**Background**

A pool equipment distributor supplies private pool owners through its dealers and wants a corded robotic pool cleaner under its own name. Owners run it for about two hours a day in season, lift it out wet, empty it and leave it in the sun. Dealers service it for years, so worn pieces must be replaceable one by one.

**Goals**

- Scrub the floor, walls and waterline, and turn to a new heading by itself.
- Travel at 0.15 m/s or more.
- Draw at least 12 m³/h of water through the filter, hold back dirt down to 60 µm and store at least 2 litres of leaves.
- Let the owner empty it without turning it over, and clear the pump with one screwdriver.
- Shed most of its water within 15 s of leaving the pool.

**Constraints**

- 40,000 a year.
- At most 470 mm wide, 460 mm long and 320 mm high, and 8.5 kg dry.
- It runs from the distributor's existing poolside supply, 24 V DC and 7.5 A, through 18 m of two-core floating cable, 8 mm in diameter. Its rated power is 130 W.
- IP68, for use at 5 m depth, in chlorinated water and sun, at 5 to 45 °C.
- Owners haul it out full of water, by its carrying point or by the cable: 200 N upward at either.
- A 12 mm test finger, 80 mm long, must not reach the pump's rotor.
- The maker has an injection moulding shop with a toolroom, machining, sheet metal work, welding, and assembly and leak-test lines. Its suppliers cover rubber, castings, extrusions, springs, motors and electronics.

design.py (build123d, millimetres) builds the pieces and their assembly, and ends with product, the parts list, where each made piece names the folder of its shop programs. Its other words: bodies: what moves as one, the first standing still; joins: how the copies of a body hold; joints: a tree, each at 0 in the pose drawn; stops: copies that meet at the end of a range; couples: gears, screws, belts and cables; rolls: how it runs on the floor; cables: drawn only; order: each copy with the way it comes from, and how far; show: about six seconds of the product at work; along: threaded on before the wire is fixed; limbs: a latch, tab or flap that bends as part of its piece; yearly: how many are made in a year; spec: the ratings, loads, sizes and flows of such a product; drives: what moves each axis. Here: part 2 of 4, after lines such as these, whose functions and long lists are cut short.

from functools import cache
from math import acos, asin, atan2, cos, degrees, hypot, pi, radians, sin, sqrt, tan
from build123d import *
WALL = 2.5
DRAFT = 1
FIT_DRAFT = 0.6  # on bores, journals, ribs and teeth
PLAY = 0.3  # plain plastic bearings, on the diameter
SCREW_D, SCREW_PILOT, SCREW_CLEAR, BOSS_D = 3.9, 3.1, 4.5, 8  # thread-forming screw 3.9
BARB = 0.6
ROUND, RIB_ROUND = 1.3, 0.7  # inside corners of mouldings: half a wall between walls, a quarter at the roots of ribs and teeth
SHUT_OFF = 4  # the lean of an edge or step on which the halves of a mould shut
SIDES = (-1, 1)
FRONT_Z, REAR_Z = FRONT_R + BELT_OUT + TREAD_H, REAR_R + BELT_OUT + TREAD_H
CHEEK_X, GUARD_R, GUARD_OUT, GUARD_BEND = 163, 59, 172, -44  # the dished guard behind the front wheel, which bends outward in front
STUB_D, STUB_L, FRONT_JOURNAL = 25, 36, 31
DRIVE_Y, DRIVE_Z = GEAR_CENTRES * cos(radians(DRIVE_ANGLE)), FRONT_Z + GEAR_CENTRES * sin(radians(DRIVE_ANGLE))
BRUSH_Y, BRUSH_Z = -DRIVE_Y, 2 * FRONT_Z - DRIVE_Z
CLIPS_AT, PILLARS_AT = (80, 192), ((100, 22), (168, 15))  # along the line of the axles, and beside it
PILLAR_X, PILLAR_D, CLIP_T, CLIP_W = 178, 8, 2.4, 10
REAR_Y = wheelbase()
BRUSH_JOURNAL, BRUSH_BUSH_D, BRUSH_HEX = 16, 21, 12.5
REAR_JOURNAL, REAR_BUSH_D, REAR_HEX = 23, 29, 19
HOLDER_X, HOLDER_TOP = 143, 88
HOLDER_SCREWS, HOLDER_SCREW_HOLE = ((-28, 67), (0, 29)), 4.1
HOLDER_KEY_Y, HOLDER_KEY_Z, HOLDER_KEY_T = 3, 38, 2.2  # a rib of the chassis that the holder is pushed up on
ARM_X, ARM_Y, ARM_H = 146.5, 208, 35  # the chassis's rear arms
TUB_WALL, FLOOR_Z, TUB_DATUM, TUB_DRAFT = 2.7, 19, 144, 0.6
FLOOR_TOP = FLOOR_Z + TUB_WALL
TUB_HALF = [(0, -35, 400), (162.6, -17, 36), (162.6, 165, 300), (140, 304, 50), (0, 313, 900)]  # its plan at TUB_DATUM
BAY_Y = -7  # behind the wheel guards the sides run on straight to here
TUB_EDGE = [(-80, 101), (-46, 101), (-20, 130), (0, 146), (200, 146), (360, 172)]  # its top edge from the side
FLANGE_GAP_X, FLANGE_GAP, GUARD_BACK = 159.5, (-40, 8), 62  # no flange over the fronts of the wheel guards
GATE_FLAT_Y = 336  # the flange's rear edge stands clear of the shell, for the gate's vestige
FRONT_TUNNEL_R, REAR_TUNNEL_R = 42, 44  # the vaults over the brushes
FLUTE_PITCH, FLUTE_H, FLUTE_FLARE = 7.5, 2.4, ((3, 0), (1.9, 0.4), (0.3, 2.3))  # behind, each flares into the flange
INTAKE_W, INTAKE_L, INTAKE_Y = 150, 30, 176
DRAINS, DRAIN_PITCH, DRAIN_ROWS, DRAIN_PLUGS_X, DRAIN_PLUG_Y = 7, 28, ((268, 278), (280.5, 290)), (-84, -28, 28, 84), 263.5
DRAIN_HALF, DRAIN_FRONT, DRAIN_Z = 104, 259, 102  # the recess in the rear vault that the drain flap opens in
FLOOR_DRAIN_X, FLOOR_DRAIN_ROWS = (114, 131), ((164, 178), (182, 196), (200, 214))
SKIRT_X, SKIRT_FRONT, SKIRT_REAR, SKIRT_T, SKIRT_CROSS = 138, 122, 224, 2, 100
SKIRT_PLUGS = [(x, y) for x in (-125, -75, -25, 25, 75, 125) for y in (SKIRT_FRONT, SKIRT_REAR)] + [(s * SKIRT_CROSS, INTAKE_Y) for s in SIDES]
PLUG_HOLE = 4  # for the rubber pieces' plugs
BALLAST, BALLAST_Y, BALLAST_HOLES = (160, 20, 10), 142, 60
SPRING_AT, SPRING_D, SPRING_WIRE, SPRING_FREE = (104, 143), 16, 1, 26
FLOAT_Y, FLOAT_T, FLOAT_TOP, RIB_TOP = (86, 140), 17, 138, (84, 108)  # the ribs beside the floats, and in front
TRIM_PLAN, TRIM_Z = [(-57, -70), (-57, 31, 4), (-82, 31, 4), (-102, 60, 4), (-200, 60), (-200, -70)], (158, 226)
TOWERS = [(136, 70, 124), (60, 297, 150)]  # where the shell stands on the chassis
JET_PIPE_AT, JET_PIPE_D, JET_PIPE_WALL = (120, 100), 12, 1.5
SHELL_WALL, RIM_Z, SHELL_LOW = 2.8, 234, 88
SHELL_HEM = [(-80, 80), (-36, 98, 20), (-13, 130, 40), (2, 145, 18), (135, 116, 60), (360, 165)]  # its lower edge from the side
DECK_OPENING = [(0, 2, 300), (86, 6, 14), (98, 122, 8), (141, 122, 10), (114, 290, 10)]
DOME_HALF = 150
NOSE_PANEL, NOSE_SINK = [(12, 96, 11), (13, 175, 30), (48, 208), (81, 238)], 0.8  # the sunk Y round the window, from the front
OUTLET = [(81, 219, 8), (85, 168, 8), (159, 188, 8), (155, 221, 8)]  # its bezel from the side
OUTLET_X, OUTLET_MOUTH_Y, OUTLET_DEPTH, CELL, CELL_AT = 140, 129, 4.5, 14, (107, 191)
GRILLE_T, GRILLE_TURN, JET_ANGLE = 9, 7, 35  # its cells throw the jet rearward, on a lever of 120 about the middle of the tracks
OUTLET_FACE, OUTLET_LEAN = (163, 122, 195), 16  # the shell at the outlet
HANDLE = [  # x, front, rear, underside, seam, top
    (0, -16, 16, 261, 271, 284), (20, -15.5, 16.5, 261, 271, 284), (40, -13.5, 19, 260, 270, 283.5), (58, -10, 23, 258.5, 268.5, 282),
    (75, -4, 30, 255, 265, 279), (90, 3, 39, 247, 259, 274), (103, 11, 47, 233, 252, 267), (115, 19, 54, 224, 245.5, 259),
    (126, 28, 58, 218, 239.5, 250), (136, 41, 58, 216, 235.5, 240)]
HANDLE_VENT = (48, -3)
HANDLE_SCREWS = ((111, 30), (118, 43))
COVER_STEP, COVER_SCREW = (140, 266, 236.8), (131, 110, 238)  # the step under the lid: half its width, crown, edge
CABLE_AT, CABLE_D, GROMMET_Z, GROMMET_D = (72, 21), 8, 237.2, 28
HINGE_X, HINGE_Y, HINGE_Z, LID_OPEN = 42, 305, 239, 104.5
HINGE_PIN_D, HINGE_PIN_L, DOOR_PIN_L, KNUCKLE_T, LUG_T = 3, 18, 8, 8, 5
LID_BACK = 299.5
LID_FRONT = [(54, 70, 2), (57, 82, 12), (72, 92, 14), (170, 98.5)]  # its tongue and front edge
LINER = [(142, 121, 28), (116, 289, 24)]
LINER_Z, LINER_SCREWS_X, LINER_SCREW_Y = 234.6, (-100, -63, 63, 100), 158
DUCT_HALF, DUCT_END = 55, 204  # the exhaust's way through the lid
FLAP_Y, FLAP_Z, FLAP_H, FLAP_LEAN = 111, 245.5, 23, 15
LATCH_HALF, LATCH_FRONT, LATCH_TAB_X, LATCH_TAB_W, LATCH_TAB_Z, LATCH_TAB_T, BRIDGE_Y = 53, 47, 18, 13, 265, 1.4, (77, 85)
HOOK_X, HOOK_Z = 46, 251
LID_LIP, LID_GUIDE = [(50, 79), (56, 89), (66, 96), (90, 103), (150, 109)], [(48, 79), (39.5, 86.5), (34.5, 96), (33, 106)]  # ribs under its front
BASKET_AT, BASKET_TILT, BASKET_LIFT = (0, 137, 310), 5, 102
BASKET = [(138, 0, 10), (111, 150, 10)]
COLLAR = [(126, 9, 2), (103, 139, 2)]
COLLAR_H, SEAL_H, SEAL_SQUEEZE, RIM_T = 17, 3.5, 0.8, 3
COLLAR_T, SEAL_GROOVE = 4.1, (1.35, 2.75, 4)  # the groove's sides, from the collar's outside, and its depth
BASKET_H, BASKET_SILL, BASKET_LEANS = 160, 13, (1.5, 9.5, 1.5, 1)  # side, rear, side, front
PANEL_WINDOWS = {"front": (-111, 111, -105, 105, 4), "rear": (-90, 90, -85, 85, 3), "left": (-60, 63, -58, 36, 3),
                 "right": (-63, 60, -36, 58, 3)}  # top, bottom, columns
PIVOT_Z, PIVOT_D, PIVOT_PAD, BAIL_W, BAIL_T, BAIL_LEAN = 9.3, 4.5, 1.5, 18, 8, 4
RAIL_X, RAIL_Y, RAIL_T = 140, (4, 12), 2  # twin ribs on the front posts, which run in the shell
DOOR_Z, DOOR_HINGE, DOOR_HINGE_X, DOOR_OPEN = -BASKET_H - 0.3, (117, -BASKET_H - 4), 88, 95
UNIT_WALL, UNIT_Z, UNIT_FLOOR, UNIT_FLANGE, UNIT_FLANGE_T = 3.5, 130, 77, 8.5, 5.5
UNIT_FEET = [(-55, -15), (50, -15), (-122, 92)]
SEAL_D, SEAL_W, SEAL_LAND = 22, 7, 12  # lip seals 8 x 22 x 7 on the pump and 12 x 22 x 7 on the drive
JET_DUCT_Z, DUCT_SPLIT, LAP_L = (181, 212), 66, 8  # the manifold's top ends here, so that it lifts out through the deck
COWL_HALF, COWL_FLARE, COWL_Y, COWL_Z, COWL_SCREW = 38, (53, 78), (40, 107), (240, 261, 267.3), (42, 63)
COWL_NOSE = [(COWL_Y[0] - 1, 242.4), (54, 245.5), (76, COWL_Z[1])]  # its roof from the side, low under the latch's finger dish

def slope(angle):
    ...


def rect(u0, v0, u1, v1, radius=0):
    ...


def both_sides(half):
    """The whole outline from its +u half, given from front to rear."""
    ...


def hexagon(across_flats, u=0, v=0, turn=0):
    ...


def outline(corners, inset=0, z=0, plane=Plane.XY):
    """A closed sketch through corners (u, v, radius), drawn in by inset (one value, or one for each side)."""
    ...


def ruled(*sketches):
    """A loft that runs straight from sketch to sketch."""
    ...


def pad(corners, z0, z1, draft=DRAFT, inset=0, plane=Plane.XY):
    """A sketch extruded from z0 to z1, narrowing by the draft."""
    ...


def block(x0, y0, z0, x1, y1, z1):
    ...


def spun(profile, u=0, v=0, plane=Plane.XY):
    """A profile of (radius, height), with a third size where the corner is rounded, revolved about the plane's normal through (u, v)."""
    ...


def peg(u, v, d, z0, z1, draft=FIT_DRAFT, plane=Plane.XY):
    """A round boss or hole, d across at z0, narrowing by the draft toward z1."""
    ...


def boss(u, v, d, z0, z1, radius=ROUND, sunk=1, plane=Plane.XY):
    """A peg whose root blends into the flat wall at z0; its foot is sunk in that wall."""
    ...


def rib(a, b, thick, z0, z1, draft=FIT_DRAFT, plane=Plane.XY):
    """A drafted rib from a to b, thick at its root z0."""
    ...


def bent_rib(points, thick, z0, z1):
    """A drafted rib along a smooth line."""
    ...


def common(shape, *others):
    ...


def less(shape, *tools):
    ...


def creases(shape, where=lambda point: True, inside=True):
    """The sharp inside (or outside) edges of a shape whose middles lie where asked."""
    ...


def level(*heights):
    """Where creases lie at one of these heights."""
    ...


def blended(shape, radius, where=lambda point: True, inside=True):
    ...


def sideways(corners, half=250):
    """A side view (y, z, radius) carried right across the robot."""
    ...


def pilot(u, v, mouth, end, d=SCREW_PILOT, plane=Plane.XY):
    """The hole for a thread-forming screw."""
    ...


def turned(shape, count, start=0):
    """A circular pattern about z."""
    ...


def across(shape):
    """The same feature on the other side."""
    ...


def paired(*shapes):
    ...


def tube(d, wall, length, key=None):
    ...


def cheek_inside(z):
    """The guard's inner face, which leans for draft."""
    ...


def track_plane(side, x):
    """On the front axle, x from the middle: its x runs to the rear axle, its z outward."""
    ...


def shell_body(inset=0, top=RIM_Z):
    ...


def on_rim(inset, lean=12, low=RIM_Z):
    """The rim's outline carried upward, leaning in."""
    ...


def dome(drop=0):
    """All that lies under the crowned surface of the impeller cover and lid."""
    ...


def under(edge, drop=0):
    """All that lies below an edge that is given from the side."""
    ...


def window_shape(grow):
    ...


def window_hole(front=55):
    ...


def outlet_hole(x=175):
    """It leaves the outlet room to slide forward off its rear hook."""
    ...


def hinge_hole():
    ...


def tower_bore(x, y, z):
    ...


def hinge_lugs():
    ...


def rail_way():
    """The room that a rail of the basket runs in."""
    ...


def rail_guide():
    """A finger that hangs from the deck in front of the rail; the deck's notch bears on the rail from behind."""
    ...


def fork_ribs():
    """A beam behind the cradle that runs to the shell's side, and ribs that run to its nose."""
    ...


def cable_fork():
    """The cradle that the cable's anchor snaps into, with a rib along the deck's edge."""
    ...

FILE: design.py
@cache
def make_shell():
    deck = RIM_Z - SHELL_WALL
    with BuildPart() as shell:
        add(shell_body())
        fillet(shell.edges().group_by(Axis.Z)[-1], 2)
        add(paired(*hinge_lugs()))
        add([blended(shell_body(SHELL_WALL + 0.1, deck), SHELL_WALL / 2, level(deck), inside=False), under(SHELL_HEM)], mode=Mode.SUBTRACT)
        add(fork_ribs())
        fillet(creases(shell.part), RIB_ROUND)
        add([pad(both_sides(DECK_OPENING), RIM_Z + 1, deck - 1), *paired(rail_way())], mode=Mode.SUBTRACT)
        add(skin_layer(pad(both_sides(NOSE_PANEL), 60, 0, 0, plane=Plane.XZ), -1, NOSE_SINK), mode=Mode.SUBTRACT)
        add(cable_fork())
        x, y, _ = COVER_SCREW
        posts = [(x, y, BOSS_D, deck + 1, deck - 11), *[(*tower[:2], 15.4, deck + 0.2, tower[2]) for tower in TOWERS]]
        add(paired(rail_guide(), *[peg(*post) for post in posts]))
        fillet(creases(shell.part, lambda p: level(deck)(p) and any(hypot(abs(p.X) - u, p.Y - v) < d / 2 + 0.1 for u, v, d, *_ in posts)), RIB_ROUND)
        holes = [pilot(x, y, RIM_Z, deck - 11), outlet_hole(), hinge_hole(), *[peg(*at, SCREW_CLEAR, RIM_Z + 1, deck - 1) for at in HANDLE_SCREWS]]
        holes += [tower_bore(*tower) for tower in TOWERS] + [peg(x, y, SCREW_CLEAR, z + WALL, z) for x, y, z in TOWERS]
        add([window_hole(), *paired(*holes)], mode=Mode.SUBTRACT)
    return shell.part


def skin_layer(shape, outer, inner):
    """What lies of a shape between two depths under the shell's surface."""
    return less(common(shape, shell_body(outer)), shell_body(inner))


@cache
def make_nose_window():
    with BuildPart() as window:
        add(skin_layer(pad(window_shape(3.2), 15, 55, plane=Plane.XZ), NOSE_SINK - 1.6, NOSE_SINK - 0.03))
        add(skin_layer(pad(window_shape(0.12), 55, 15, FIT_DRAFT, plane=Plane.XZ), NOSE_SINK - 0.7, SHELL_WALL))
        add(less(pad(window_shape(-1.8), 55, 15, plane=Plane.XZ), shell_body(NOSE_SINK + 0.3)), mode=Mode.SUBTRACT)
    return window.part


def grille_plane(depth=0):
    """The grille's face, which sinks toward the rear, or a plane that lies so much further in along the jet."""
    x, y, z = OUTLET_FACE
    face = Vector(x - OUTLET_DEPTH - (y - OUTLET[0][0] - 6) * slope(GRILLE_TURN), y, z)
    return Plane(face - Vector(1, slope(JET_ANGLE)) * depth, (-slope(GRILLE_TURN), 1, 0), (1, slope(GRILLE_TURN), slope(OUTLET_LEAN)))


def behind_grille(depth=0):
    return pad(rect(-70, -60, 60, 60), 0, -40, 0, plane=grille_plane(depth))


def mouth_section(x, inset, straight=False):
    """The throat at x. Its rear wall follows the jet, or runs straight in from the grille's back."""
    corners, face = [], grille_plane()
    for (y0, z0, _), (y1, z1, _) in ((OUTLET[1], OUTLET[2]), (OUTLET[0], OUTLET[3])):
        z = z0 + (z1 - z0) * (OUTLET_MOUTH_Y - y0) / (y1 - y0)
        out = -GRILLE_T if straight else x - face.origin.X + (z - face.origin.Z) * slope(OUTLET_LEAN)
        y = OUTLET_MOUTH_Y + 5.5 + out * slope(JET_ANGLE)
        corners.append((y, z0 + (z1 - z0) * (y - y0) / (y1 - y0), 8))
    return outline([*OUTLET[:2], *corners], inset + (175 - x) * slope(DRAFT), x, Plane.YZ)


def outlet_mouth(inset, straight=False):
    return ruled(mouth_section(OUTLET_X, inset, straight), mouth_section(175, inset, straight))


def outlet_inlet():
    """The way in from the duct, which narrows toward the grille."""
    return ruled(mouth_section(OUTLET_X, 4.35, True), mouth_section(175, 5.6, True))


def grille_cells(way, grow=0, reach=0.05):
    """The halves of the slanted cells that the mould's pins form from outside (way = 1: the rear ones) or from inside."""
    step, (y, z), halves = CELL + 1.4, CELL_AT, []
    face, shift, thin = grille_plane(), GRILLE_T * slope(JET_ANGLE), 2 * GRILLE_T * slope(FIT_DRAFT)
    for i in (-1, 0, 1) if way > 0 else (0, 1):
        u = y + step * sqrt(3) / 2 * i
        middle = face.origin.X - (u - face.origin.Y) * slope(GRILLE_TURN) - GRILLE_T / 2  # the pins pass each other on a leaning face
        passing = [(x, u - shift / 2 - (x - middle) * slope(SHUT_OFF) if i >= 0 else 0) for x in (100, 200)]
        side = pad([*passing, (200, u + way * 40), (100, u + way * 40)], 150, 240, 0)
        for j in (-1, 0, 1):
            v, ends = z + step * (j + i % 2 / 2), []
            for depth, size in ((-reach, CELL - (way < 0) * thin), (GRILLE_T + reach, CELL - (way > 0) * thin)):
                cell = [(a + (12 * i if i * (a - u) > 0 else 0), b) for a, b in hexagon(size + 2 * grow, u, v)]  # the outer ones run on to the wall
                x = [face.origin.X - (a - face.origin.Y) * slope(GRILLE_TURN) - (b - face.origin.Z) * slope(OUTLET_LEAN) for a, b in cell]
                ends.append(Wire.make_polygon([(c - depth, a - depth * slope(JET_ANGLE), b) for c, (a, b) in zip(x, cell)]))
            halves.append(common(ruled(*ends), side))
    return halves


def outlet_floor(wall):
    """All that lies behind the floor of the outlet's scoop."""
    face = Plane(OUTLET_FACE, (0, 1, 0), (1, 0, slope(OUTLET_LEAN))).offset(-OUTLET_DEPTH - wall)
    return face * pad([(-70, -40), (60, -40), (60, 0.5), (0, 0), (-70, 0)], -60, 60, 0, plane=Plane.XZ)


TONGUE_X, TONGUE_Z, TONGUE_W, TONGUE_SLIT = 147, CELL_AT[1] + CELL / 2 + 0.7, 8, 1.2


def outlet_edge(way):
    """On the shell, at the front (way = -1) or rear edge of its hole: x points away from the hole, z out of the shell."""
    (y0, z0, _), (y1, z1, _) = OUTLET[:2] if way < 0 else OUTLET[2:]
    middle, inset = (TONGUE_Z, 2.55 - BARB) if way < 0 else ((z0 + z1) / 2, 2.55)
    rays = [Axis((0, y0 + (y1 - y0) * (z - z0) / (z1 - z0) - way * inset, z), (1, 0, 0)) for z in (middle - 4, middle + 4)]
    low, high = (max((hit[0] for hit in shell_body().find_intersection_points(ray)), key=lambda point: point.X) for ray in rays)
    out = Vector(0, 1, 0).cross(high - low)
    return Plane((low + high) / 2, (high - low).cross(out) * way, out)


def outlet_barb_zone(way, reach=12, deep=3):
    """The room under the bezel at a barb; its roof is flat, so that a slide draws out of it."""
    return pad(rect(-1.2, -7, reach, 7), 0.15, -deep, 0, plane=outlet_edge(way))


def tongue_band(half, start=TONGUE_X):
    return block(start, 0, TONGUE_Z - half, 175, 100, TONGUE_Z + half)


def tongue_slits():
    """The U that frees the tongue from the throat's front wall."""
    edge = outlet_edge(-1)
    wall = common(pad(rect(-3.6, -15, 3, 15), 0.1, -20, 0, plane=edge), tongue_band(TONGUE_W / 2 + TONGUE_SLIT))
    return less(wall, common(pad(rect(-5, -15, 5, 15), -TONGUE_SLIT, -25, 0, plane=edge), tongue_band(TONGUE_W / 2, OUTLET_X)))


def outlet_barbs():
    ledge = -SHELL_WALL - 0.3
    hook = [(-1.2, ledge), (0.5, ledge), (0.5, ledge - 0.4), (-0.3, ledge - 2.6), (-1.2, ledge - 2.6)]
    tip = [(-1.6, -TONGUE_SLIT), (-0.1, -TONGUE_SLIT), (-0.1, ledge), (BARB, ledge), (BARB, ledge - 0.5), (-1, ledge - 5), (-1.6, ledge - 5)]
    return [outlet_edge(1) * pad(hook, -5, 5, 0, plane=Plane.XZ), common(outlet_edge(-1) * pad(tip, -9, 9, 0, plane=Plane.XZ), tongue_band(TONGUE_W / 2))]


@cache
def make_side_outlet_left():
    with BuildPart() as outlet:
        add(skin_layer(pad(OUTLET, 150, 178, plane=Plane.YZ), -1.8, -0.03))  # bezel
        add([outlet_barb_zone(way) for way in SIDES], mode=Mode.SUBTRACT)
        add(less(common(pad(OUTLET, 175, OUTLET_X, inset=2.5, plane=Plane.YZ), shell_body(-0.8)), outlet_floor(2.2)))  # scoop
        add([common(outlet_mouth(2.6, straight), outlet_floor(1)) for straight in (False, True)])  # throat
        add(outlet_barbs())
        add(tongue_slits(), mode=Mode.SUBTRACT)
        add(less(pad(OUTLET, 178, OUTLET_X, inset=4.5, plane=Plane.YZ), outlet_floor(0)), mode=Mode.SUBTRACT)
        add([less(outlet_mouth(4.7), behind_grille()), common(outlet_inlet(), behind_grille(GRILLE_T))], mode=Mode.SUBTRACT)
        add([common(cell, outlet_mouth(4.7)) for cell in grille_cells(1)], mode=Mode.SUBTRACT)
        add([common(cell, outlet_inlet()) for cell in grille_cells(-1)], mode=Mode.SUBTRACT)
    return outlet.part


@cache
def make_side_outlet_right():
    with BuildPart() as outlet:
        add(make_side_outlet_left())
        mirror(about=Plane.YZ, mode=Mode.REPLACE)
    return outlet.part


HANDLE_ROWS = [(-x, *rest) for x, *rest in HANDLE[:0:-1]] + HANDLE


def handle_body(way, wall=0):
    """The top (way = 1) or the underside (-1) of the handle, run a little past its seam; with wall, the room in it."""
    rows, sketches, end = HANDLE_ROWS[1:-1] if wall and way < 0 else HANDLE_ROWS, [], HANDLE[-1][0]
    for k, (x, y0, y1, low, seam, top) in enumerate(rows):
        a, b, column = rows[max(k - 1, 0)], rows[min(k + 1, len(rows) - 1)], 5 if way > 0 else 3
        front, rear, crown = (wall * hypot(1, (b[i] - a[i]) / (b[0] - a[0])) for i in (1, 2, column))
        edge = (top if way > 0 else low) - way * crown
        base, height = seam - 3 * way, abs(edge - seam) + 3
        lean, radius = 0.14 * height, min(0.62 * height, 9 - wall)
        corners = [(y0 + front - 0.4, base), (y1 - rear + 0.4, base), (y1 - rear - lean, edge, radius), (y0 + front + lean, edge, radius)]
        sketches.append(outline(corners, 0, x, Plane.YZ))
    body = Solid.make_loft(sketches)
    return body if way < 0 else common(body, pad(rect(-end, -60, end, 100), RIM_Z - 3, RIM_Z + 60, inset=wall + 0.05))  # draft on its ends


def under_handle_seam(rise=0):
    seam = [Vector(x, -80, z + rise) for x, _, _, _, z, _ in HANDLE_ROWS]
    first, last = seam[0], seam[-1]
    rest = Wire.make_polygon([last, last + Vector(60, 0, 0), (last.X + 60, -80, 150), (first.X - 60, -80, 150), first - Vector(60, 0, 0), first], close=False)
    return Solid.extrude(Face(Wire([Edge.make_spline(seam), *rest.edges()])), (0, 220, 0))


@cache
def make_carry_handle():
    with BuildPart() as handle:
        add(handle_body(1))
        add([handle_body(1, WALL), under_handle_seam()], mode=Mode.SUBTRACT)
        inside = handle_body(1, WALL / 2)
        for x, y in HANDLE_SCREWS:
            add(paired(common(peg(x, y, BOSS_D - 0.4, 262, RIM_Z), inside.fuse(block(x - 6, y - 6, RIM_Z, x + 6, y + 6, RIM_Z + 12.5)))))
        add(paired(*[pilot(x, y, RIM_Z, RIM_Z + 24 - 0.8 * (x - HANDLE_SCREWS[0][0])) for x, y in HANDLE_SCREWS], peg(*HANDLE_VENT, 4.5, 290, 272)),
            mode=Mode.SUBTRACT)
    return handle.part


@cache
def make_handle_underside():
    with BuildPart() as underside:
        add(common(handle_body(-1), under_handle_seam(), block(-150, -50, RIM_Z, 150, 100, 300)))
        add(handle_body(-1, WALL), mode=Mode.SUBTRACT)
    return underside.part


HANGER_X = LATCH_HALF + 3.4
COVER_NOTCH = [(41.5, LATCH_FRONT - 0.9, 3), (LATCH_HALF + 0.9, 68.9), (HANGER_X + 0.6, 69.5), (58, 81.2, 10), (72.5, LID_FRONT[2][1] - 0.6), (74, 140)]
FINGER_DISH, FINGER_FLOOR = rect(-24, 20, 24, 60, 5), 2  # it leaves a finger 12 under the latch's front edge
COVER_FOOT = [(90.5, -40), (90.5, 36, 20), (102, 59, 20), (170, 63), (170, -40)]  # left free for the handle


def cover_step(wall, low):
    """The part of the impeller cover that lies under the lid."""
    half, top, edge = (size - wall for size in COVER_STEP)
    ends = [(-half, edge), (-half - 0.2, low), (half + 0.2, low), (half, edge)]
    arch = Face(Wire([Edge.make_three_point_arc(ends[3], (0, top), ends[0]), *Wire.make_polygon(ends, close=False).edges()]))
    plan = pad(rect(-170, LID_FRONT[1][1], 170, LINER[0][1] - 2 + 2 * wall), low, 280)
    return common(Solid.extrude(Plane.XZ.offset(-70) * arch, (0, 70, 0)), plan)


def cover_body(wall):
    """The impeller cover as a solid: the crown in front, and the step behind it."""
    low = RIM_Z - (2 if wall else 0)
    plan = pad(both_sides([(170, -40), *[(x, y - 0.3) for x, y, *_ in LID_FRONT[:1:-1]]]), low, 290, FIT_DRAFT, inset=wall)
    return [less(common(plan, on_rim(5 + wall, 6, low - 1), dome(wall)), *paired(pad(COVER_FOOT, 280, 230, inset=-wall))), cover_step(wall, low)]


def finger_dish(wall):
    """Its floor follows the cowl's roof; with wall, the room in it."""
    (y0, z0), (y1, z1), (y2, z2) = COWL_NOSE
    floor = [(10, z0 - (y0 - 10) * (z1 - z0) / (y1 - y0)), (y1 - 1.5, z1 - 0.3, 10), (y2 - 1.5, z2), (y2 - 1.5, 290), (10, 290)]
    return common(pad(FINGER_DISH, RIM_Z, 275, -DRAFT, wall), sideways([(y, z + 0.3 + wall, *r) for y, z, *r in floor]))


def cable_slot():
    """It lets the cover slide over the cable."""
    (x, y), half = CABLE_AT, CABLE_D / 2 + 0.5
    return pad(rect(x - half, -30, x + half, y), RIM_Z - 1, RIM_Z + 12, -DRAFT)


@cache
def make_impeller_cover():
    x, y, z = COVER_SCREW
    with BuildPart() as cover:
        add(cover_body(0))
        add(cover_body(WALL), mode=Mode.SUBTRACT)
        fillet(creases(cover.part, lambda p: p.Y < LID_FRONT[-1][1]), ROUND)
        add(common(peg(*CABLE_AT, 37, GROMMET_Z - WALL, 262, -8), dome(WALL / 2)))  # the cable's dish
        add(common(finger_dish(0), dome(1)))
        fillet(creases(cover.part, lambda p: abs(p.X) < 30 and p.Y > FINGER_DISH[0][1] - 1), RIB_ROUND)
        add(paired(common(peg(x, y, 14.6, 256, RIM_Z), cover_step(1, RIM_Z - 2))))
        add([peg(*CABLE_AT, 32.5, GROMMET_Z, 266, -8), peg(*CABLE_AT, GROMMET_D, GROMMET_Z, GROMMET_Z - WALL), pad(both_sides(COVER_NOTCH), 280, 230)],
            mode=Mode.SUBTRACT)
        add(paired(peg(x, y, 10.6, 256, z - 1), peg(x, y, SCREW_CLEAR, z - 1, RIM_Z)), mode=Mode.SUBTRACT)
        add(common(finger_dish(0), dome(WALL + 0.8)))
        add([blended(finger_dish(FINGER_FLOOR), ROUND, lambda p: p.Z < 270, inside=False), cable_slot()], mode=Mode.SUBTRACT)
        front, flare = LID_FRONT[0][1] + 0.2, (272 - HOOK_Z) * slope(SHUT_OFF)  # the keepers that the latch hooks under
        hanger = ruled(*[outline(rect(HANGER_X + k * 0.3, front - k * flare, HANGER_X + 3 + k * 0.6, front + 6.4 + k * flare), 0, z)
                         for k, z in enumerate((HOOK_Z, 272))])
        add(paired(common(hanger, dome(1)), pad(rect(HOOK_X - 3, front + 0.2, HANGER_X + 0.6, front + 6), HOOK_Z, HOOK_Z + 3)))
    return cover.part


def seated():
    """The basket's own frame when it is right down."""
    tilt = radians(BASKET_TILT)
    return Plane(Vector(BASKET_AT) - Vector(0, sin(tilt), cos(tilt)) * BASKET_LIFT, (1, 0, 0), (0, sin(tilt), cos(tilt)))


def liner_floor(y):
    """The height of the inner panel's underside, which presses on the basket's seal."""
    point = seated().from_local_coords((0, 0, COLLAR_H + SEAL_H - SEAL_SQUEEZE))
    return point.Z - (y - point.Y) * slope(BASKET_TILT)


LINER_SEAT = liner_floor(LINER_SCREW_Y) + 3.2


def lid_plan():
    return pad(both_sides([*LID_FRONT, (170, LID_BACK)]), RIM_Z - 4, RIM_Z + 50, FIT_DRAFT, inset=-0.09)


def lid_room(wall):
    return common(on_rim(2 + wall, low=RIM_Z - 2), dome(wall), pad(rect(-180, 40, 180, LID_BACK - wall), RIM_Z - 2, RIM_Z + 50))


def knuckle_hole():
    return peg(HINGE_Y, HINGE_Z, HINGE_PIN_D + 0.2, HINGE_X + KNUCKLE_T, HINGE_X - KNUCKLE_T, 0, Plane.YZ)


def latch_tunnel(x):
    half = LATCH_TAB_W / 2 + 0.25
    return pad(rect(x - half, LATCH_TAB_Z - 0.12, x + half, LATCH_TAB_Z + LATCH_TAB_T + 0.12), 1 - BRIDGE_Y[0], -BRIDGE_Y[1] - 0.3, FIT_DRAFT, plane=Plane.XZ)


@cache
def make_lid():
    inside = dome(WALL / 2)
    with BuildPart() as lid:
        add(common(lid_plan(), on_rim(2, low=RIM_Z), dome()))
        add(lid_room(WALL), mode=Mode.SUBTRACT)
        fillet(creases(lid.part), ROUND)
        under_skin = [peg(x, LINER_SCREW_Y, BOSS_D, 275, LINER_SEAT) for x in LINER_SCREWS_X]
        under_skin += paired(rib((DUCT_HALF, FLAP_Y - 8.5), (DUCT_HALF, DUCT_END), 2.2, 275, FLAP_Z - 2.2))
        under_skin += [rib((-DUCT_HALF, DUCT_END - 1), (DUCT_HALF, DUCT_END - 1), 2, 275, FLAP_Z - 2.2)]
        add([common(feature, inside) for feature in under_skin])
        fillet(creases(lid.part), RIB_ROUND)
        under_skin = [rib((-DUCT_HALF, COWL_Y[1] - 2.5), (DUCT_HALF, COWL_Y[1] - 2.5), 1.8, 275, COWL_Z[2])]  # it closes the gap over the cowl
        under_skin += [rib((-DUCT_HALF, FLAP_STOP - 0.8), (DUCT_HALF, FLAP_STOP - 0.8), 1.8, 275, FLAP_Z + FLAP_H * cos(radians(FLAP_LEAN)) - 2)]
        under_skin += paired(pad(rect(LATCH_TAB_X - LATCH_TAB_W / 2 - 2.4, BRIDGE_Y[0], LATCH_TAB_X + LATCH_TAB_W / 2 + 2.4, BRIDGE_Y[1]),
                                 275, LATCH_TAB_Z - 2, FIT_DRAFT))
        add([common(feature, inside) for feature in under_skin])
        over_cowl = sideways([(60, COWL_Z[1] + 1.5), (88, COWL_Z[1] + 1.5), (COWL_Y[1], COWL_Z[2] + 1), (COWL_Y[1], 280), (60, 280)])
        stop = rib((LATCH_TAB_X - 7, BRIDGE_Y[1] + 11), (LATCH_TAB_X + 7, BRIDGE_Y[1] + 11), 1.8, 275, 262)
        ribs = [*paired(bent_rib(LID_GUIDE, 1.7, 275, 260), stop), rib((-LID_GUIDE[0][0], LID_GUIDE[0][1]), LID_GUIDE[0], 1.8, 275, 260)]
        add([common(feature, over_cowl, inside) for feature in ribs])
        add(paired(less(common(bent_rib(LID_LIP, 2, 275, RIM_Z), lid_room(WALL / 2)), dome(WALL + 3))))
        knuckle = sideways([(LID_BACK - 1, HINGE_Z - 4.2), (HINGE_Y + 4.2, HINGE_Z - 4.2, 4.1),
                            (HINGE_Y + 4.2, HINGE_Z + 4.2, 4.1), (LID_BACK - 1, HINGE_Z + 4.2)])
        add(paired(common(knuckle, pad(rect(HINGE_X - KNUCKLE_T / 2, LID_BACK - 5, HINGE_X + KNUCKLE_T / 2, HINGE_Y + 9),
                                       HINGE_Z - 5, HINGE_Z + 5, FIT_DRAFT))))
        add(paired(knuckle_hole(), latch_tunnel(LATCH_TAB_X), pad(rect(DUCT_HALF - 3, FLAP_Y - 2.2, DUCT_HALF + 3, FLAP_Y + 2.2), FLAP_Z - 3, FLAP_Z + 2.2)),
            mode=Mode.SUBTRACT)
        add([pilot(x, LINER_SCREW_Y, LINER_SEAT, 270 - 31 * (x / DOME_HALF) ** 2) for x in LINER_SCREWS_X], mode=Mode.SUBTRACT)
        add([pad(rect(-48, y, 48, y + 7, 3), 280, 260) for y in range(140, DUCT_END - 10, 10)], mode=Mode.SUBTRACT)  # exhaust louvres
    return lid.part


FLAP_STOP = FLAP_Y + (FLAP_H - 2) * sin(radians(FLAP_LEAN)) - 0.95  # the rib that the shut flap stands against


def liner_pan(wall):
    """The hanging part of the inner panel; with wall, the room in it."""
    sides = pad(both_sides(LINER), LINER_Z + WALL + (1 if wall else -1), 205, 8, inset=3 + wall)
    return common(sides, sideways([(100, liner_floor(100) + wall), (300, liner_floor(300) + wall), (300, 260), (100, 260)]))


@cache
def make_lid_panel():
    with BuildPart() as panel:
        add(pad(both_sides(LINER), LINER_Z + WALL, LINER_Z))
        add(liner_pan(0))
        add(liner_pan(WALL), mode=Mode.SUBTRACT)
        fillet(creases(panel.part), ROUND)
        top = FLAP_Z - 2.3  # the sill under the flap
        add(pad(rect(-DUCT_HALF - 2, LINER[0][1], DUCT_HALF + 2, LINER[0][1] + 2.8), LINER_Z + 1, top))
        add(pad(rect(-DUCT_HALF - 1.8, FLAP_Y + 3.5, DUCT_HALF + 1.8, LINER[0][1] + 2), top, top - 2.2))
        fillet(creases(panel.part, level(top - 2.2)), RIB_ROUND)
        add(paired(pad(rect(DUCT_HALF - 1, FLAP_Y - 3, DUCT_HALF + 1.7, FLAP_Y + 4), top, top - 2.2)))  # they keep the flap's pins in
        walls = [*paired(rib((DUCT_HALF, LINER[0][1] + 5), (DUCT_HALF, DUCT_END), 2, 215, top)),
                 rib((-DUCT_HALF, DUCT_END - 1), (DUCT_HALF, DUCT_END - 1), 1.9, 215, top)]
        over_floor = sideways([(100, liner_floor(100) + 1), (300, liner_floor(300) + 1), (300, 260), (100, 260)])
        add([common(wall, over_floor) for wall in walls])  # with the lid's ribs they keep the exhaust from the suction side
        add(paired(rib((DUCT_HALF, LINER[0][1] + 1), (DUCT_HALF, LINER[0][1] + 7), 1.5, LINER_Z + 1, top)))
        floor = liner_floor(LINER_SCREW_Y)
        add([peg(x, LINER_SCREW_Y, 10, floor + 1.2, LINER_SEAT) for x in LINER_SCREWS_X])
        add([peg(x, LINER_SCREW_Y, 9, floor - 1, LINER_SEAT - WALL) for x in LINER_SCREWS_X] + [peg(x, LINER_SCREW_Y, SCREW_CLEAR, floor, LINER_SEAT)
            for x in LINER_SCREWS_X], mode=Mode.SUBTRACT)
        tilted = Plane((0, 0, liner_floor(0)), (1, 0, 0), seated().z_dir)
        ribs = [rib((-half, y), (half, y), 2, 0.5, -3, 10, tilted) for y, half in ((168, 98), (176, 92))]
        add(ribs + [rib((s * x, 147), (s * x, 255), 2, 0.5, -2.5, 10, tilted) for s in SIDES for x in (46, 52)])
    return panel.part


@cache
def make_exhaust_flap():
    """It turns about x, and stands up along y."""
    end = DUCT_HALF - 1.3
    with BuildPart() as flap:
        add(pad(rect(1 - end, 0, end - 1, FLAP_H), -0.9, 0.9, 0))
        add(paired(spun([(0, end - 6), (2.1, end - 6), (2.1, end - 1.5), (3.2, end - 1.5), (3.2, end), (2, end), (2, DUCT_HALF + 2.5), (0, DUCT_HALF + 2.5)],
                        plane=Plane.YZ)))
    return flap.part


LATCH_BACK, LATCH_ROOT = LID_FRONT[0][1] - 0.9, LID_FRONT[0][1] + 3  # its rear edge, and where its tabs bend


def latch_hook():
    back, tip = LATCH_BACK, LID_FRONT[0][1] + 1.9
    side_view = [(LATCH_FRONT + 2, 275), (LATCH_FRONT + 3, 259), (back - 8, HOOK_Z - 3.5), (back + 1, HOOK_Z - 3.5),
                 (tip, HOOK_Z - 1.2), (tip, HOOK_Z - 0.2), (back + 0.4, HOOK_Z - 0.2), (back + 0.05, 275)]
    return common(sideways(side_view), pad(rect(HOOK_X - 1.8, 40, HOOK_X + 1.8, 80), 275, HOOK_Z - 5, FIT_DRAFT), dome(1))


@cache
def make_lid_latch():
    root, half, z = LATCH_BACK, LATCH_TAB_W / 2, LATCH_TAB_Z
    (start, catch), barb = BRIDGE_Y, half + 0.25 + BARB
    prong = [(half, root - 1), (half, catch), (barb, catch), (barb, catch + 1), (half - 0.5, catch + 6), (half - 2, catch + 6), (half - 2, start + 0.5, 0.7)]
    tab = pad(both_sides([*prong, (half - 3.6, start + 0.5, 0.7), (half - 3.6, catch + 6)]), z,
              z + LATCH_TAB_T, 0)  # two prongs spring sideways into its tunnel
    riser = pad([(root - 2.4, z), (root + 0.2, z), (root + 0.1, z + 4.2), (root - 2.5, z + 3.8)], -half, half, 0, plane=Plane.YZ)
    with BuildPart() as latch:
        add(less(common(pad([(-LATCH_HALF, root), (-41, LATCH_FRONT, 3), (41, LATCH_FRONT, 3), (LATCH_HALF, root)], 250, 280, FIT_DRAFT), dome()), dome(WALL)))
        add(paired(common(latch_hook(), pad([(-LATCH_HALF, root + 5), (-LATCH_HALF, root), (-41, LATCH_FRONT), (41, LATCH_FRONT),
                                             (LATCH_HALF, root), (LATCH_HALF, root + 5)], 280, 240, FIT_DRAFT, inset=0.4))))
        add(paired(Pos(LATCH_TAB_X, 0) * tab, Pos(LATCH_TAB_X, 0) * riser))
        add(less(common(rib((-39, LATCH_FRONT + 1.2), (39, LATCH_FRONT + 1.2), 1.9, 265, 255), dome(1)), dome(WALL + 0.6)))  # a bead for the finger
    return latch.part


# ================================================================ chassis
def tub_inset(z):
    return (TUB_DATUM - z) * slope(TUB_DRAFT)


def tub_side(y, z):
    """How far the outside of the chassis's side lies from the middle."""
    (x0, y0, _), (x1, y1, _) = TUB_HALF[2:4]
    return x0 + (x1 - x0) * max(y - y0, 0) / (y1 - y0) - tub_inset(z)


def tub_body(wall):
    floor, corner, top = FLOOR_Z + wall, 4 - wall * 0.6, 180
    tub = ruled(*[outline(both_sides(TUB_HALF), wall + tub_inset(z) + more, z) for z, more in ((floor, corner), (floor + corner, 0), (top, 0))])
    return tub.fuse(ruled(*[outline(rect(-TUB_HALF[1][0], BAY_Y, TUB_HALF[1][0], 30), wall + tub_inset(z), z) for z in (BRUSH_Z, top)]))


def tunnels(wall):
    """The two vaults that the brushes turn in, and the recess for the drain flap."""
    front, rear = FRONT_TUNNEL_R + wall, REAR_TUNNEL_R + wall
    return [sideways([(-70, 0), (BRUSH_Y + front + 1.4, 0), (BRUSH_Y + front, BRUSH_Z + front, front - 0.5), (-70, BRUSH_Z + front + 0.8)]),
            sideways([(340, 0), (REAR_Y - rear - 1.4, 0), (REAR_Y - rear, REAR_Z + rear, rear - 0.5), (340, REAR_Z + rear + 0.8)]),
            pad(rect(-DRAIN_HALF, DRAIN_FRONT, DRAIN_HALF, 340, 2), DRAIN_Z + wall, REAR_Z, -DRAFT, -wall)]


def rear_roof(x):
    """The height of the rear vault, or of the recess in it."""
    return DRAIN_Z if abs(x) < DRAIN_HALF + TUB_WALL else REAR_Z + REAR_TUNNEL_R


def tub_room():
    return blended(less(tub_body(TUB_WALL), *tunnels(TUB_WALL)), ROUND, lambda p: p.Z < TUB_DATUM, inside=False)


def edge_height(y):
    (y0, z0), (y1, z1) = next(pair for pair in zip(TUB_EDGE, TUB_EDGE[1:]) if y <= pair[1][0])
    return z0 + (z1 - z0) * (y - y0) / (y1 - y0)


def flutes():
    """The upright ribs under the nose and round the back of the chassis."""
    rim = outline(both_sides(TUB_HALF))
    count, made = round(rim.length / FLUTE_PITCH), []
    for k in range(count):
        point, way = rim.position_at(k / count), rim.tangent_at(k / count)
        plane, in_front = Plane(point, way, (0, 0, 1)), point.Y < 0
        if point.X < 3 or (point.X > 138 if in_front else point.Y < 120):
            continue
        low, high = (BRUSH_Z + FRONT_TUNNEL_R + 0.8, edge_height(point.Y)) if in_front else (rear_roof(point.X) + 3, edge_height(point.Y) - 1.5)
        sections = ((low, 1.3, 0.6), (high, 2.3, 10 - point.X / 28)) if in_front else ((low, 1.7, FLUTE_H - 0.6), (high, 2.5, FLUTE_H))
        lean = 0.12 if in_front else 0.35
        if not in_front:
            sections = (sections[0], *[(high - down, 2.5 + out * (1 + lean), FLUTE_H + out) for down, out in FLUTE_FLARE])
        flute = ruled(*[outline([(-w, tub_inset(z) + 0.8), (w, tub_inset(z) + 0.8), (w - lean * (h + 0.8), tub_inset(z) - h),
                                 (lean * (h + 0.8) - w, tub_inset(z) - h)], 0, z, plane) for z, w, h in sections])
        made.append(common(flute, under(TUB_EDGE, 1.5)) if in_front else flute)
    return paired(*made)


def post_core(x, y, low, top):
    """The hollow under a post."""
    foot, end = 3.95 + (top - 14 - low) * slope(FIT_DRAFT), top - 15.5
    return spun([(0, low - 12), (foot, low - 12), (foot - (end - low + 12) * slope(FIT_DRAFT), end, ROUND), (0, end)], x, y)


def post(x, y, low, top):
    """A post, still solid, with a screw boss on top."""
    neck = top - 14
    return spun([(0, low + 1), (6.2 + (neck - low) * slope(FIT_DRAFT), low + 1), (6.2, neck), (BOSS_D / 2 + 0.15, neck + 2), (BOSS_D / 2, top), (0, top)], x, y)


def post_stands():
    """Where each post stands, and how high it reaches: first the shell's, then the motor unit's."""
    stands = [(s * x, y, rear_roof(x) if y > ARM_Y else FLOOR_Z, z) for s in SIDES for x, y, z in TOWERS]
    return stands + [(x, y, BRUSH_Z + FRONT_TUNNEL_R if y < 0 else FLOOR_Z, UNIT_Z - UNIT_FLANGE_T) for x, y in UNIT_FEET]


def outside_of(x_at, low, high):
    """All that lies outward of a leaning face."""
    return pad([(x_at(low), low), (260, low), (260, high), (x_at(high), high)], 100, -400, 0, plane=Plane.XZ)

def arm_inside(z):
    return ARM_X + (REAR_Z - z) * slope(FIT_DRAFT)


def guard_side(dished=False):
    """All that lies outward of the guard's inner face, or of the floor of its dish."""
    bend = [(0, GUARD_BACK), (0, GUARD_BEND), (11, GUARD_BEND - 20), (90, GUARD_BEND - 20), (90, GUARD_BACK)]
    return ruled(*[outline([(x + (CHEEK_X if dished else cheek_inside(z)), y) for x, y in bend], 0, z) for z in (0, 140)])


def wheel_guard():
    plane, plate = track_plane(1, CHEEK_X), GUARD_OUT - CHEEK_X
    dish = common(peg(0, 0, 2 * GUARD_R - 4.8, plate, -1, plane=plane), guard_side(True))
    return blended(less(common(peg(0, 0, 2 * GUARD_R, -4, plate, plane=plane), guard_side()), dish), ROUND)


def under_flange():
    """All that lies below the chassis's flange, which thins toward its edge."""
    drops = ((-200, 2), (-140, TUB_WALL + 0.2), (140, TUB_WALL + 0.2), (200, 2))
    return ruled(*[outline([*[(y, z - drop) for y, z in TUB_EDGE], (TUB_EDGE[-1][0], -20), (TUB_EDGE[0][0], -20)], 0, x, Plane.YZ) for x, drop in drops])


def tub_flange():
    """The flange that closes the gap to the shell; it has a flat behind, where it is gated."""
    sheet = less(common(under(TUB_EDGE), block(-199, -79, 60, 199, 359, 200)), under_flange(),
                 *paired(block(FLANGE_GAP_X, FLANGE_GAP[0], 0, 260, FLANGE_GAP[1], 200)))
    flange = common(sheet, shell_body(SHELL_WALL + 0.5, RIM_Z - SHELL_WALL))
    return less(flange, pad(rect(-99, GATE_FLAT_Y, 99, 360), 170, 160))


def stub_axle():
    plane = track_plane(1, CHEEK_X)
    slots = [plane * slot for slot in turned(rib((STUB_D / 2 - 4, 0), (STUB_D / 2 + 1, 0), 3.1, STUB_L, STUB_L - 7), 4)]
    wall, pin, taper = STUB_D / 2 - WALL, BOSS_D / 2 + 0.1, STUB_L * slope(FIT_DRAFT)
    hollow = spun([(wall, STUB_L), (wall - taper, 0, ROUND), (pin, 0, ROUND), (pin - taper, STUB_L)], plane=plane)
    return less(boss(0, 0, STUB_D, 0, STUB_L, plane=plane), hollow, pilot(0, 0, STUB_L, 4, plane=plane), *slots)


def rear_arm():
    low, high, end, r = REAR_Z - ARM_H / 2, REAR_Z + ARM_H / 2, REAR_Y + 12, REAR_BUSH_D / 2
    body = pad(rect(ARM_Y, low - 0.3, end, high + 0.3, 1), ARM_X - 1, GUARD_OUT, FIT_DRAFT, plane=Plane.YZ)
    floor = [(tub_side(ARM_Y, high) + 0.2, ARM_Y), (ARM_X + 3, ARM_Y + 34, 20), (ARM_X + 3, end), (200, end), (200, ARM_Y)]  # along the tub's side, then straight
    pocket = less(common(pad(rect(ARM_Y + WALL, low + WALL, REAR_Y - 13, high - WALL), GUARD_OUT + 1, ARM_X, FIT_DRAFT, plane=Plane.YZ), pad(floor, 0, 80, 0)),
                  peg(REAR_Y, REAR_Z, REAR_BUSH_D + 5.4, ARM_X, GUARD_OUT + 1, plane=Plane.YZ))
    pocket = blended(pocket, ROUND, lambda p: p.X < GUARD_OUT, inside=False)
    seat = peg(REAR_Y, REAR_Z, REAR_BUSH_D + 0.15, GUARD_OUT, ARM_X - 1, plane=Plane.YZ)
    throat = pad(rect(REAR_Y, REAR_Z - r + BARB, end + 5, REAR_Z + r - BARB), GUARD_OUT, ARM_X - 1, FIT_DRAFT, plane=Plane.YZ)
    return common(less(body, pocket, seat, throat), outside_of(arm_inside, 0, 180))


def pillar_sockets():
    plane, sockets = track_plane(1, 0), []
    for along, beside in PILLARS_AT:
        r, end = PILLAR_D / 2, PILLAR_X + 4
        socket = spun([(r - 1.2, 157), (r + 2.3, 157), (r + 2, end), (r + 0.1, end), (r + 0.05, PILLAR_X), (r - 0.95, PILLAR_X)])
        sockets += [plane * Location((along, s * beside), 90) * socket for s in SIDES]
    return sockets


def side_holes():
    """The holes that the side cores of the mould make on both sides."""
    plane = track_plane(1, 0)
    holes = [pad(rect(along + way * (CLIP_T / 2 + 0.2), -CLIP_W / 2 - 0.5, along - way * (CLIP_T / 2 + 1.4), CLIP_W / 2 + 0.5),
                 CHEEK_X + 1, 150, FIT_DRAFT, plane=plane) for along, way in zip(CLIPS_AT, SIDES)]
    return paired(*holes, *[peg(y, z, HOLDER_SCREW_HOLE, CHEEK_X + 1, CHEEK_X - 4, plane=Plane.YZ) for y, z in HOLDER_SCREWS])


def drive_side_holes():
    half = BRUSH_JOURNAL / 2 + 1.5
    notch = pad([(BRUSH_Y - half, 0), (BRUSH_Y + half, 0), (BRUSH_Y + half, BRUSH_Z + half, half - 0.1), (BRUSH_Y - half, BRUSH_Z + half, half - 0.1)],
                GUARD_OUT + 1, CHEEK_X - 4, FIT_DRAFT, plane=Plane.YZ)
    return [across(notch), across(peg(DRIVE_Y, DRIVE_Z, SEAL_D + 5.6, CHEEK_X + 1, CHEEK_X - 7, plane=Plane.YZ))]


def drain_windows():
    rear = [pad(rect(x - 12, y0, x + 12, y1, 1), DRAIN_Z + TUB_WALL + 1, DRAIN_Z) for x in (DRAIN_PITCH * (k - (DRAINS - 1) / 2) for k in range(DRAINS))
            for y0, y1 in DRAIN_ROWS]
    return rear + paired(*[pad(rect(FLOOR_DRAIN_X[0], y0, FLOOR_DRAIN_X[1], y1, 1), FLOOR_TOP, FLOOR_Z) for y0, y1 in FLOOR_DRAIN_ROWS])


def holder_key():
    root = HOLDER_KEY_Z + 36
    return rib((HOLDER_X + 9, HOLDER_KEY_Y), (CHEEK_X - 1, HOLDER_KEY_Y), HOLDER_KEY_T + 2 * (root - HOLDER_KEY_Z) * slope(FIT_DRAFT), root, HOLDER_KEY_Z)


def intake_shape(grow=0):
    return rect(-INTAKE_W / 2 - grow, INTAKE_Y - INTAKE_L / 2 - grow, INTAKE_W / 2 + grow, INTAKE_Y + INTAKE_L / 2 + grow, 3 + grow)


def below_door():
    return pad(rect(-200, -60, 200, 200), DOOR_Z - WALL, DOOR_Z - 80, 0, plane=seated())


def spigot(x, y, bore, z0, z1):
    """A straight seat that spreads a spring's end coil by 0.4, with a lead-in at z1."""
    r, lead = bore / 2 + 0.2, z1 + (2 if z1 < z0 else -2)
    return spun([(0, z0), (r, z0), (r, lead), (r - 0.6, z1), (0, z1)], x, y)


def jet_nipple(z0, z1):
    """The pipe stands between two of these, each with a lead-in at z1."""
    r, lead = JET_PIPE_D / 2 - JET_PIPE_WALL - 0.1, z1 + (2.5 if z1 < z0 else -2.5)
    return spun([(0, z0), (r, z0), (r - 0.1, lead), (r - 1, z1), (0, z1)], *JET_PIPE_AT)


def tub_ribs():
    """Each float stands between two ribs; one of these, and two webs in front, tie the motor unit's posts to the walls."""
    floor, side, (front, rear), (*front_feet, (x, y)) = FLOOR_TOP - 0.5, TUB_HALF[1][0] - TUB_WALL, FLOAT_Y, UNIT_FEET
    ribs = [rib((s * (side - FLOAT_T), v), (s * (side + 2), v), 2.8, floor, RIB_TOP[0]) for s, v in ((1, front - 1.4), (1, rear + 1.4), (-1, rear + 1.4))]
    knee = FLOAT_T + 2 - side
    ribs += [pad([(-side - 2, front - 2.8), (knee + 0.5, front - 2.8, 8), (x + 0.5, y - 1.3), (x - 0.5, y + 1.3), (knee, front, 5), (-side - 2, front)],
                 floor, RIB_TOP[0], FIT_DRAFT)]
    ribs += [rib((u, v), (u, TUB_HALF[0][1]), 2.2, BRUSH_Z + FRONT_TUNNEL_R + 1.2, RIB_TOP[1]) for u, v in front_feet]
    return [common(web, tub_body(TUB_WALL / 2)) for web in ribs]


@cache
def make_chassis():
    floor, side, roof = FLOOR_TOP - 0.5, TUB_HALF[1][0] - TUB_WALL, DRAIN_Z + TUB_WALL
    with BuildPart() as chassis:
        add(blended(less(common(tub_body(0), under(TUB_EDGE)), *tunnels(0)), ROUND))
        add(paired(wheel_guard().fuse(stub_axle()), holder_key(), *pillar_sockets()))
        fillet(creases(chassis.part, lambda p: abs(p.X) < CHEEK_X - 0.1), ROUND)
        add(paired(less(block(150, BAY_Y - 1, FRONT_Z + GUARD_R + 1, 170, 6, 150), shell_body(SHELL_WALL + 0.5))), mode=Mode.SUBTRACT)  # room for the shell
        add(tub_flange())
        fillet(creases(chassis.part, lambda p: p.Y > GUARD_BACK and p.Z > TUB_DATUM - 5), ROUND)
        add(paired(rear_arm()))
        for root in (lambda p: abs(p.X) > ARM_X + 1, lambda p: abs(p.Z - REAR_Z) < ARM_H / 2 - 1):  # round each arm, then on its inner face
            fillet(creases(chassis.part, lambda p: p.Y > ARM_Y - 1 and p.Z < REAR_Z + ARM_H and root(p)), RIB_ROUND)
        add(tub_room(), mode=Mode.SUBTRACT)
        add([common(pad(intake_shape(WALL + 0.3), floor, 50), below_door()), *[post(*stand) for stand in post_stands()]])
        fillet(creases(chassis.part, level(FLOOR_TOP)), ROUND)
        fillet(creases(chassis.part, level(roof)), RIB_ROUND)
        add(tub_ribs())
        fillet(creases(chassis.part, lambda p: abs(p.X) < side and p.Z < RIB_TOP[1] + 0.1 and (p.Y < 0 and abs(p.X) < 70 or GUARD_BACK < p.Y < INTAKE_Y)), RIB_ROUND)
        bar = rib((0, DRAIN_FRONT), (0, DRAIN_ROWS[-1][1]), 2, roof - 0.5, roof + 3)
        add([jet_nipple(floor, FLOOR_TOP + 8), *paired(spigot(*SPRING_AT, SPRING_D - 2 * SPRING_WIRE, floor, FLOOR_TOP + 6)),
             *[Pos(DRAIN_PITCH * (k - DRAINS / 2), 0) * bar for k in range(DRAINS + 1)]])
        holes = [pad(intake_shape(0.3), FLOOR_Z, 50), peg(*JET_PIPE_AT, 5.5, FLOOR_Z, FLOOR_TOP + 8), *drain_windows()]
        holes += [post_core(*stand) for stand in post_stands()] + [pilot(x, y, top, top - 14.3) for x, y, _, top in post_stands()]
        holes += [peg(x, y, PLUG_HOLE, FLOOR_Z, FLOOR_TOP)
                  for x, y in SKIRT_PLUGS] + [peg(x, DRAIN_PLUG_Y, PLUG_HOLE, roof - 5, roof + 1) for x in DRAIN_PLUGS_X]
        holes += paired(peg(BALLAST_HOLES, BALLAST_Y, SCREW_CLEAR, FLOOR_Z, FLOOR_TOP), peg(*SPRING_AT, SPRING_D - 7, FLOOR_TOP + 6, FLOOR_TOP))
        add(holes + side_holes() + drive_side_holes(), mode=Mode.SUBTRACT)
        add(flutes())
    return chassis.part


def rubber_plug(x, y, z):
    """A mushroom that is pulled through a wall of the chassis, which begins at z."""
    r = PLUG_HOLE / 2 - 0.05
    return spun([(0, z - 0.8), (r, z - 0.8), (r, z + TUB_WALL), (r + 0.9, z + TUB_WALL), (r + 0.6, z + TUB_WALL + 1.5),
                 (r - 0.8, z + TUB_WALL + 2.6), (0, z + TUB_WALL + 2.6)], x, y)


@cache
def make_intake_skirt():
    base, tip, count = FLOOR_Z - SKIRT_T, 7, 11
    step = 2 * SKIRT_X / count
    with BuildPart() as skirt:  # it gathers the suction under the intake
        with BuildSketch(Plane.XY.offset(base)):
            with Locations((0, SKIRT_FRONT), (0, SKIRT_REAR)):
                Rectangle(2 * SKIRT_X, 10)
            with Locations(*[(s * SKIRT_CROSS, (SKIRT_FRONT + SKIRT_REAR) / 2) for s in SIDES]):
                Rectangle(10, SKIRT_REAR - SKIRT_FRONT)
        extrude(amount=SKIRT_T)
        add([rib((k * step - SKIRT_X + 0.6, y), ((k + 1) * step - SKIRT_X - 0.6, y), 1.8, base, tip)
             for k in range(count) for y in (SKIRT_FRONT - 3.5, SKIRT_REAR + 3.5)])
        add(paired(rib((SKIRT_CROSS + 3.5, SKIRT_FRONT), (SKIRT_CROSS + 3.5, SKIRT_REAR), 1.8, base, tip + 2)))
        flap = rect(SKIRT_CROSS + 4, FLOOR_DRAIN_ROWS[0][0] - 3.5, FLOOR_DRAIN_X[1] + 3.5, FLOOR_DRAIN_ROWS[-1][1] + 3.5)
        add(paired(pad(flap, FLOOR_Z, FLOOR_Z - 1.2)))  # suction holds these against the floor's drains
        add([rubber_plug(x, y, FLOOR_Z) for x, y in SKIRT_PLUGS])
    return skirt.part


@cache
def make_drain_flap():
    """It lies in its recess under the drain windows; suction shuts it, and the water of a lifted robot bends its rear edge 16 down."""
    half = DRAINS * DRAIN_PITCH / 2 + 2
    with BuildPart() as flap:
        add(pad(rect(-half, DRAIN_FRONT + ROUND + 0.2, half, DRAIN_ROWS[-1][1] + 4, 2), DRAIN_Z, DRAIN_Z - 1.6))
        add([rubber_plug(x, DRAIN_PLUG_Y, DRAIN_Z) for x in DRAIN_PLUGS_X])
    return flap.part


@cache
def make_float():
    with BuildPart() as foam:  # it keeps the robot upright as it sinks
        with BuildSketch():
            RectangleRounded(FLOAT_Y[1] - FLOAT_Y[0], FLOAT_TOP - FLOOR_TOP - 4, 3)
        extrude(amount=FLOAT_T, taper=DRAFT)
    return foam.part


@cache
def make_trim_float():
    """It lies high in the nose, over the heavy drive, so that the robot sinks slowly and nearly level."""
    with BuildPart() as foam:
        add(common(pad(TRIM_PLAN, *TRIM_Z), shell_body(SHELL_WALL + 0.15, RIM_Z - SHELL_WALL)))
        add([peg(-x, y, 10, *TRIM_Z[::-1]) for x, y in HANDLE_SCREWS], mode=Mode.SUBTRACT)  # for the driver
    return foam.part


@cache
def make_ballast_bar():
    with BuildPart() as bar:  # it trims the robot to sink slowly
        Box(*BALLAST)
        with Locations(*[(s * BALLAST_HOLES, 0) for s in SIDES]):
            Hole(2)  # M4
    return bar.part


DOOR_FOOT = seated().from_local_coords((0, 0, DOOR_Z - WALL))  # a point of the seated basket's underside
SPRING_L = round(DOOR_FOOT.Z - (SPRING_AT[1] + SPRING_D / 2 - DOOR_FOOT.Y) * slope(BASKET_TILT) - FLOOR_TOP, 1)


@cache
def make_basket_spring():
    with BuildPart() as spring:
        with BuildSketch():
            Circle(SPRING_D / 2)
            Circle(SPRING_D / 2 - SPRING_WIRE, mode=Mode.SUBTRACT)
        extrude(amount=SPRING_L)
    return spring.part


JET_PIPE_L = JET_DUCT_Z[0] - WALL - FLOOR_TOP


@cache
def make_step_jet_pipe():
    return tube(JET_PIPE_D, JET_PIPE_WALL, JET_PIPE_L)


# ================================================================ filter basket: z = 0 is the top of its rim, y = 0 the rim's front edge
def basket_section(z, inset=0):
    return outline(both_sides(BASKET), [1 + inset + (-RIM_T - z) * slope(lean) for lean in BASKET_LEANS], z)


def basket_body(inset=0, top=-RIM_T, low=-BASKET_H):
    return ruled(basket_section(low, inset), basket_section(top, inset))


def basket_wall(name):
    """The outer face of a wall: the origin in the middle of its top edge, y up the wall, z outward."""
    corners, k = both_sides(BASKET), ("left", "rear", "right", "front").index(name)
    a, b = (Vector(*corners[i % 4][:2], -RIM_T) for i in (k, k + 1))
    way = (b - a).normalized()
    out = way.cross(Vector(0, 0, 1))
    return Plane((a + b) / 2 - out, way, out - Vector(0, 0, slope(BASKET_LEANS[k])))


def panel_shape(name, top=0):
    u0, u1, b0, b1, _ = PANEL_WINDOWS[name]
    height = (BASKET_H - BASKET_SILL - RIM_T) / basket_wall(name).y_dir.Z
    return [(b0, -height), (b1, -height), (u1 + (u1 - b1) * top / height, top), (u0 + (u0 - b0) * top / height, top)]


def basket_windows(out=3):
    return [pad(panel_shape(name, 3), out, -5, 0, plane=basket_wall(name)) for name in PANEL_WINDOWS]


def rails(top, low):
    ribs = [rect(y, low, y + RAIL_T, top) for y in (RAIL_Y[0], RAIL_Y[1] - RAIL_T)]
    return [ruled(*[outline(shape, [0, inset, 0, inset], x, Plane.YZ) for x, inset in ((RAIL_X - 13, -0.15), (RAIL_X, 0))]) for shape in ribs]


DOOR_LATCH_Y = 1 + (BASKET_H - BASKET_SILL - RIM_T) * slope(BASKET_LEANS[3])  # the front wall at its sill
DOOR_LUG = 1.8


def door_pin_hole(d, x0, x1):
    return peg(*DOOR_HINGE, d, x0, x1, 0, Plane.YZ)


@cache
def make_basket_frame():
    (y, z), sill = DOOR_HINGE, BASKET_SILL - BASKET_H
    with BuildPart() as frame:
        add(basket_body())
        add(paired(*rails(-RIM_T, -BASKET_H)))
        add([basket_body(WALL, -RIM_T + 1, WALL - BASKET_H), *basket_windows()], mode=Mode.SUBTRACT)
        add(basket_body(9, 6 - BASKET_H, -BASKET_H - 1), mode=Mode.SUBTRACT)
        add([pad(rect(s * 119, -0.6, s * 127, 2.5), -RIM_T, -38, FIT_DRAFT) for s in SIDES])  # pads on the front posts
        add(pad(rect(-9, DOOR_LATCH_Y - DOOR_LUG, 9, DOOR_LATCH_Y + 1.5), sill, 1 - BASKET_H, 2))  # the door's catch
        lug = sideways([(y - 3.5, z - 3.5, 2.9), (y + 3.5, z - 3.5, 2.9), (y + 3.8, 1 - BASKET_H), (y - 2.5, 1 - BASKET_H)])
        add(paired(common(lug, pad(rect(DOOR_HINGE_X + 0.1, y - 9, DOOR_HINGE_X + 4.3, y + 9), 1 - BASKET_H, z - 4, FIT_DRAFT))))
        add(paired(door_pin_hole(HINGE_PIN_D - 0.06, DOOR_HINGE_X, DOOR_HINGE_X + 5)), mode=Mode.SUBTRACT)
    return frame.part


def pivot_hole(y0, y1):
    return peg(0, PIVOT_Z, PIVOT_D + PLAY, -y0, -y1, 0, Plane.XZ)


def seal_tongue(grow, depth):
    outer, inner, _ = SEAL_GROOVE
    return less(pad(both_sides(COLLAR), COLLAR_H, COLLAR_H - depth, inset=outer - grow),
                pad(both_sides(COLLAR), COLLAR_H, COLLAR_H - depth, -DRAFT, inner + grow))


@cache
def make_basket_rim():
    front, rear = COLLAR[0][1], COLLAR[1][1]
    with BuildPart() as rim:
        add([pad(both_sides(BASKET), -RIM_T, 0), pad(rect(-RAIL_X, RAIL_Y[0], RAIL_X, RAIL_Y[1]), -RIM_T, 0)])
        add(pad(both_sides(COLLAR), 0, COLLAR_H, FIT_DRAFT))
        add(pad(rect(-13, front - PIVOT_PAD, 13, front + 1, 1), 0, COLLAR_H - 0.3, FIT_DRAFT))  # the pad behind the handle's leg, and its gusset
        add(common(rib((-25, front - 0.4), (-12, front - 0.4), 1.9, 0, 5), pad([(-24, 0), (-12, 0), (-12, 4)], 0, -20, 0, plane=Plane.XZ)))
        cap = [(127.3, -0.6), (RAIL_X - 3.5, -0.6, 2), (RAIL_X - 3.5, RAIL_Y[0] - 0.3), (127.3, RAIL_Y[0] - 0.3)]  # over each front post
        add(paired(pad(cap, -RIM_T, 0), less(pad(cap, -RIM_T, -11), pad(both_sides(BASKET), -RIM_T, -12, -DRAFT, 0.9))))
        add([pad(both_sides(COLLAR), COLLAR_H, 0, FIT_DRAFT, inset=COLLAR_T), seal_tongue(0, SEAL_GROOVE[2])], mode=Mode.SUBTRACT)
        add(pad(both_sides(COLLAR), 0, -RIM_T, inset=7.5), mode=Mode.SUBTRACT)  # leaves a ledge for the net
        tab = sideways([(-1.2, -RIM_T + 2.5), (-1.4, -RIM_T), (-1.1, -20), (0.7, -20), (0.85, -RIM_T + 2.5)])  # it keeps the front panel in
        add(common(tab, pad([(-7, 0), (-6, -20, 5), (6, -20, 5), (7, 0)], 3, -3, 0, plane=Plane.XZ)))
        add([pivot_hole(front - PIVOT_PAD - 1, front + 5), pivot_hole(rear + 1, rear - 5), pad(rect(-1.6, -15, 1.6, -5), 2, -2, plane=Plane.XZ)], mode=Mode.SUBTRACT)
    return rim.part
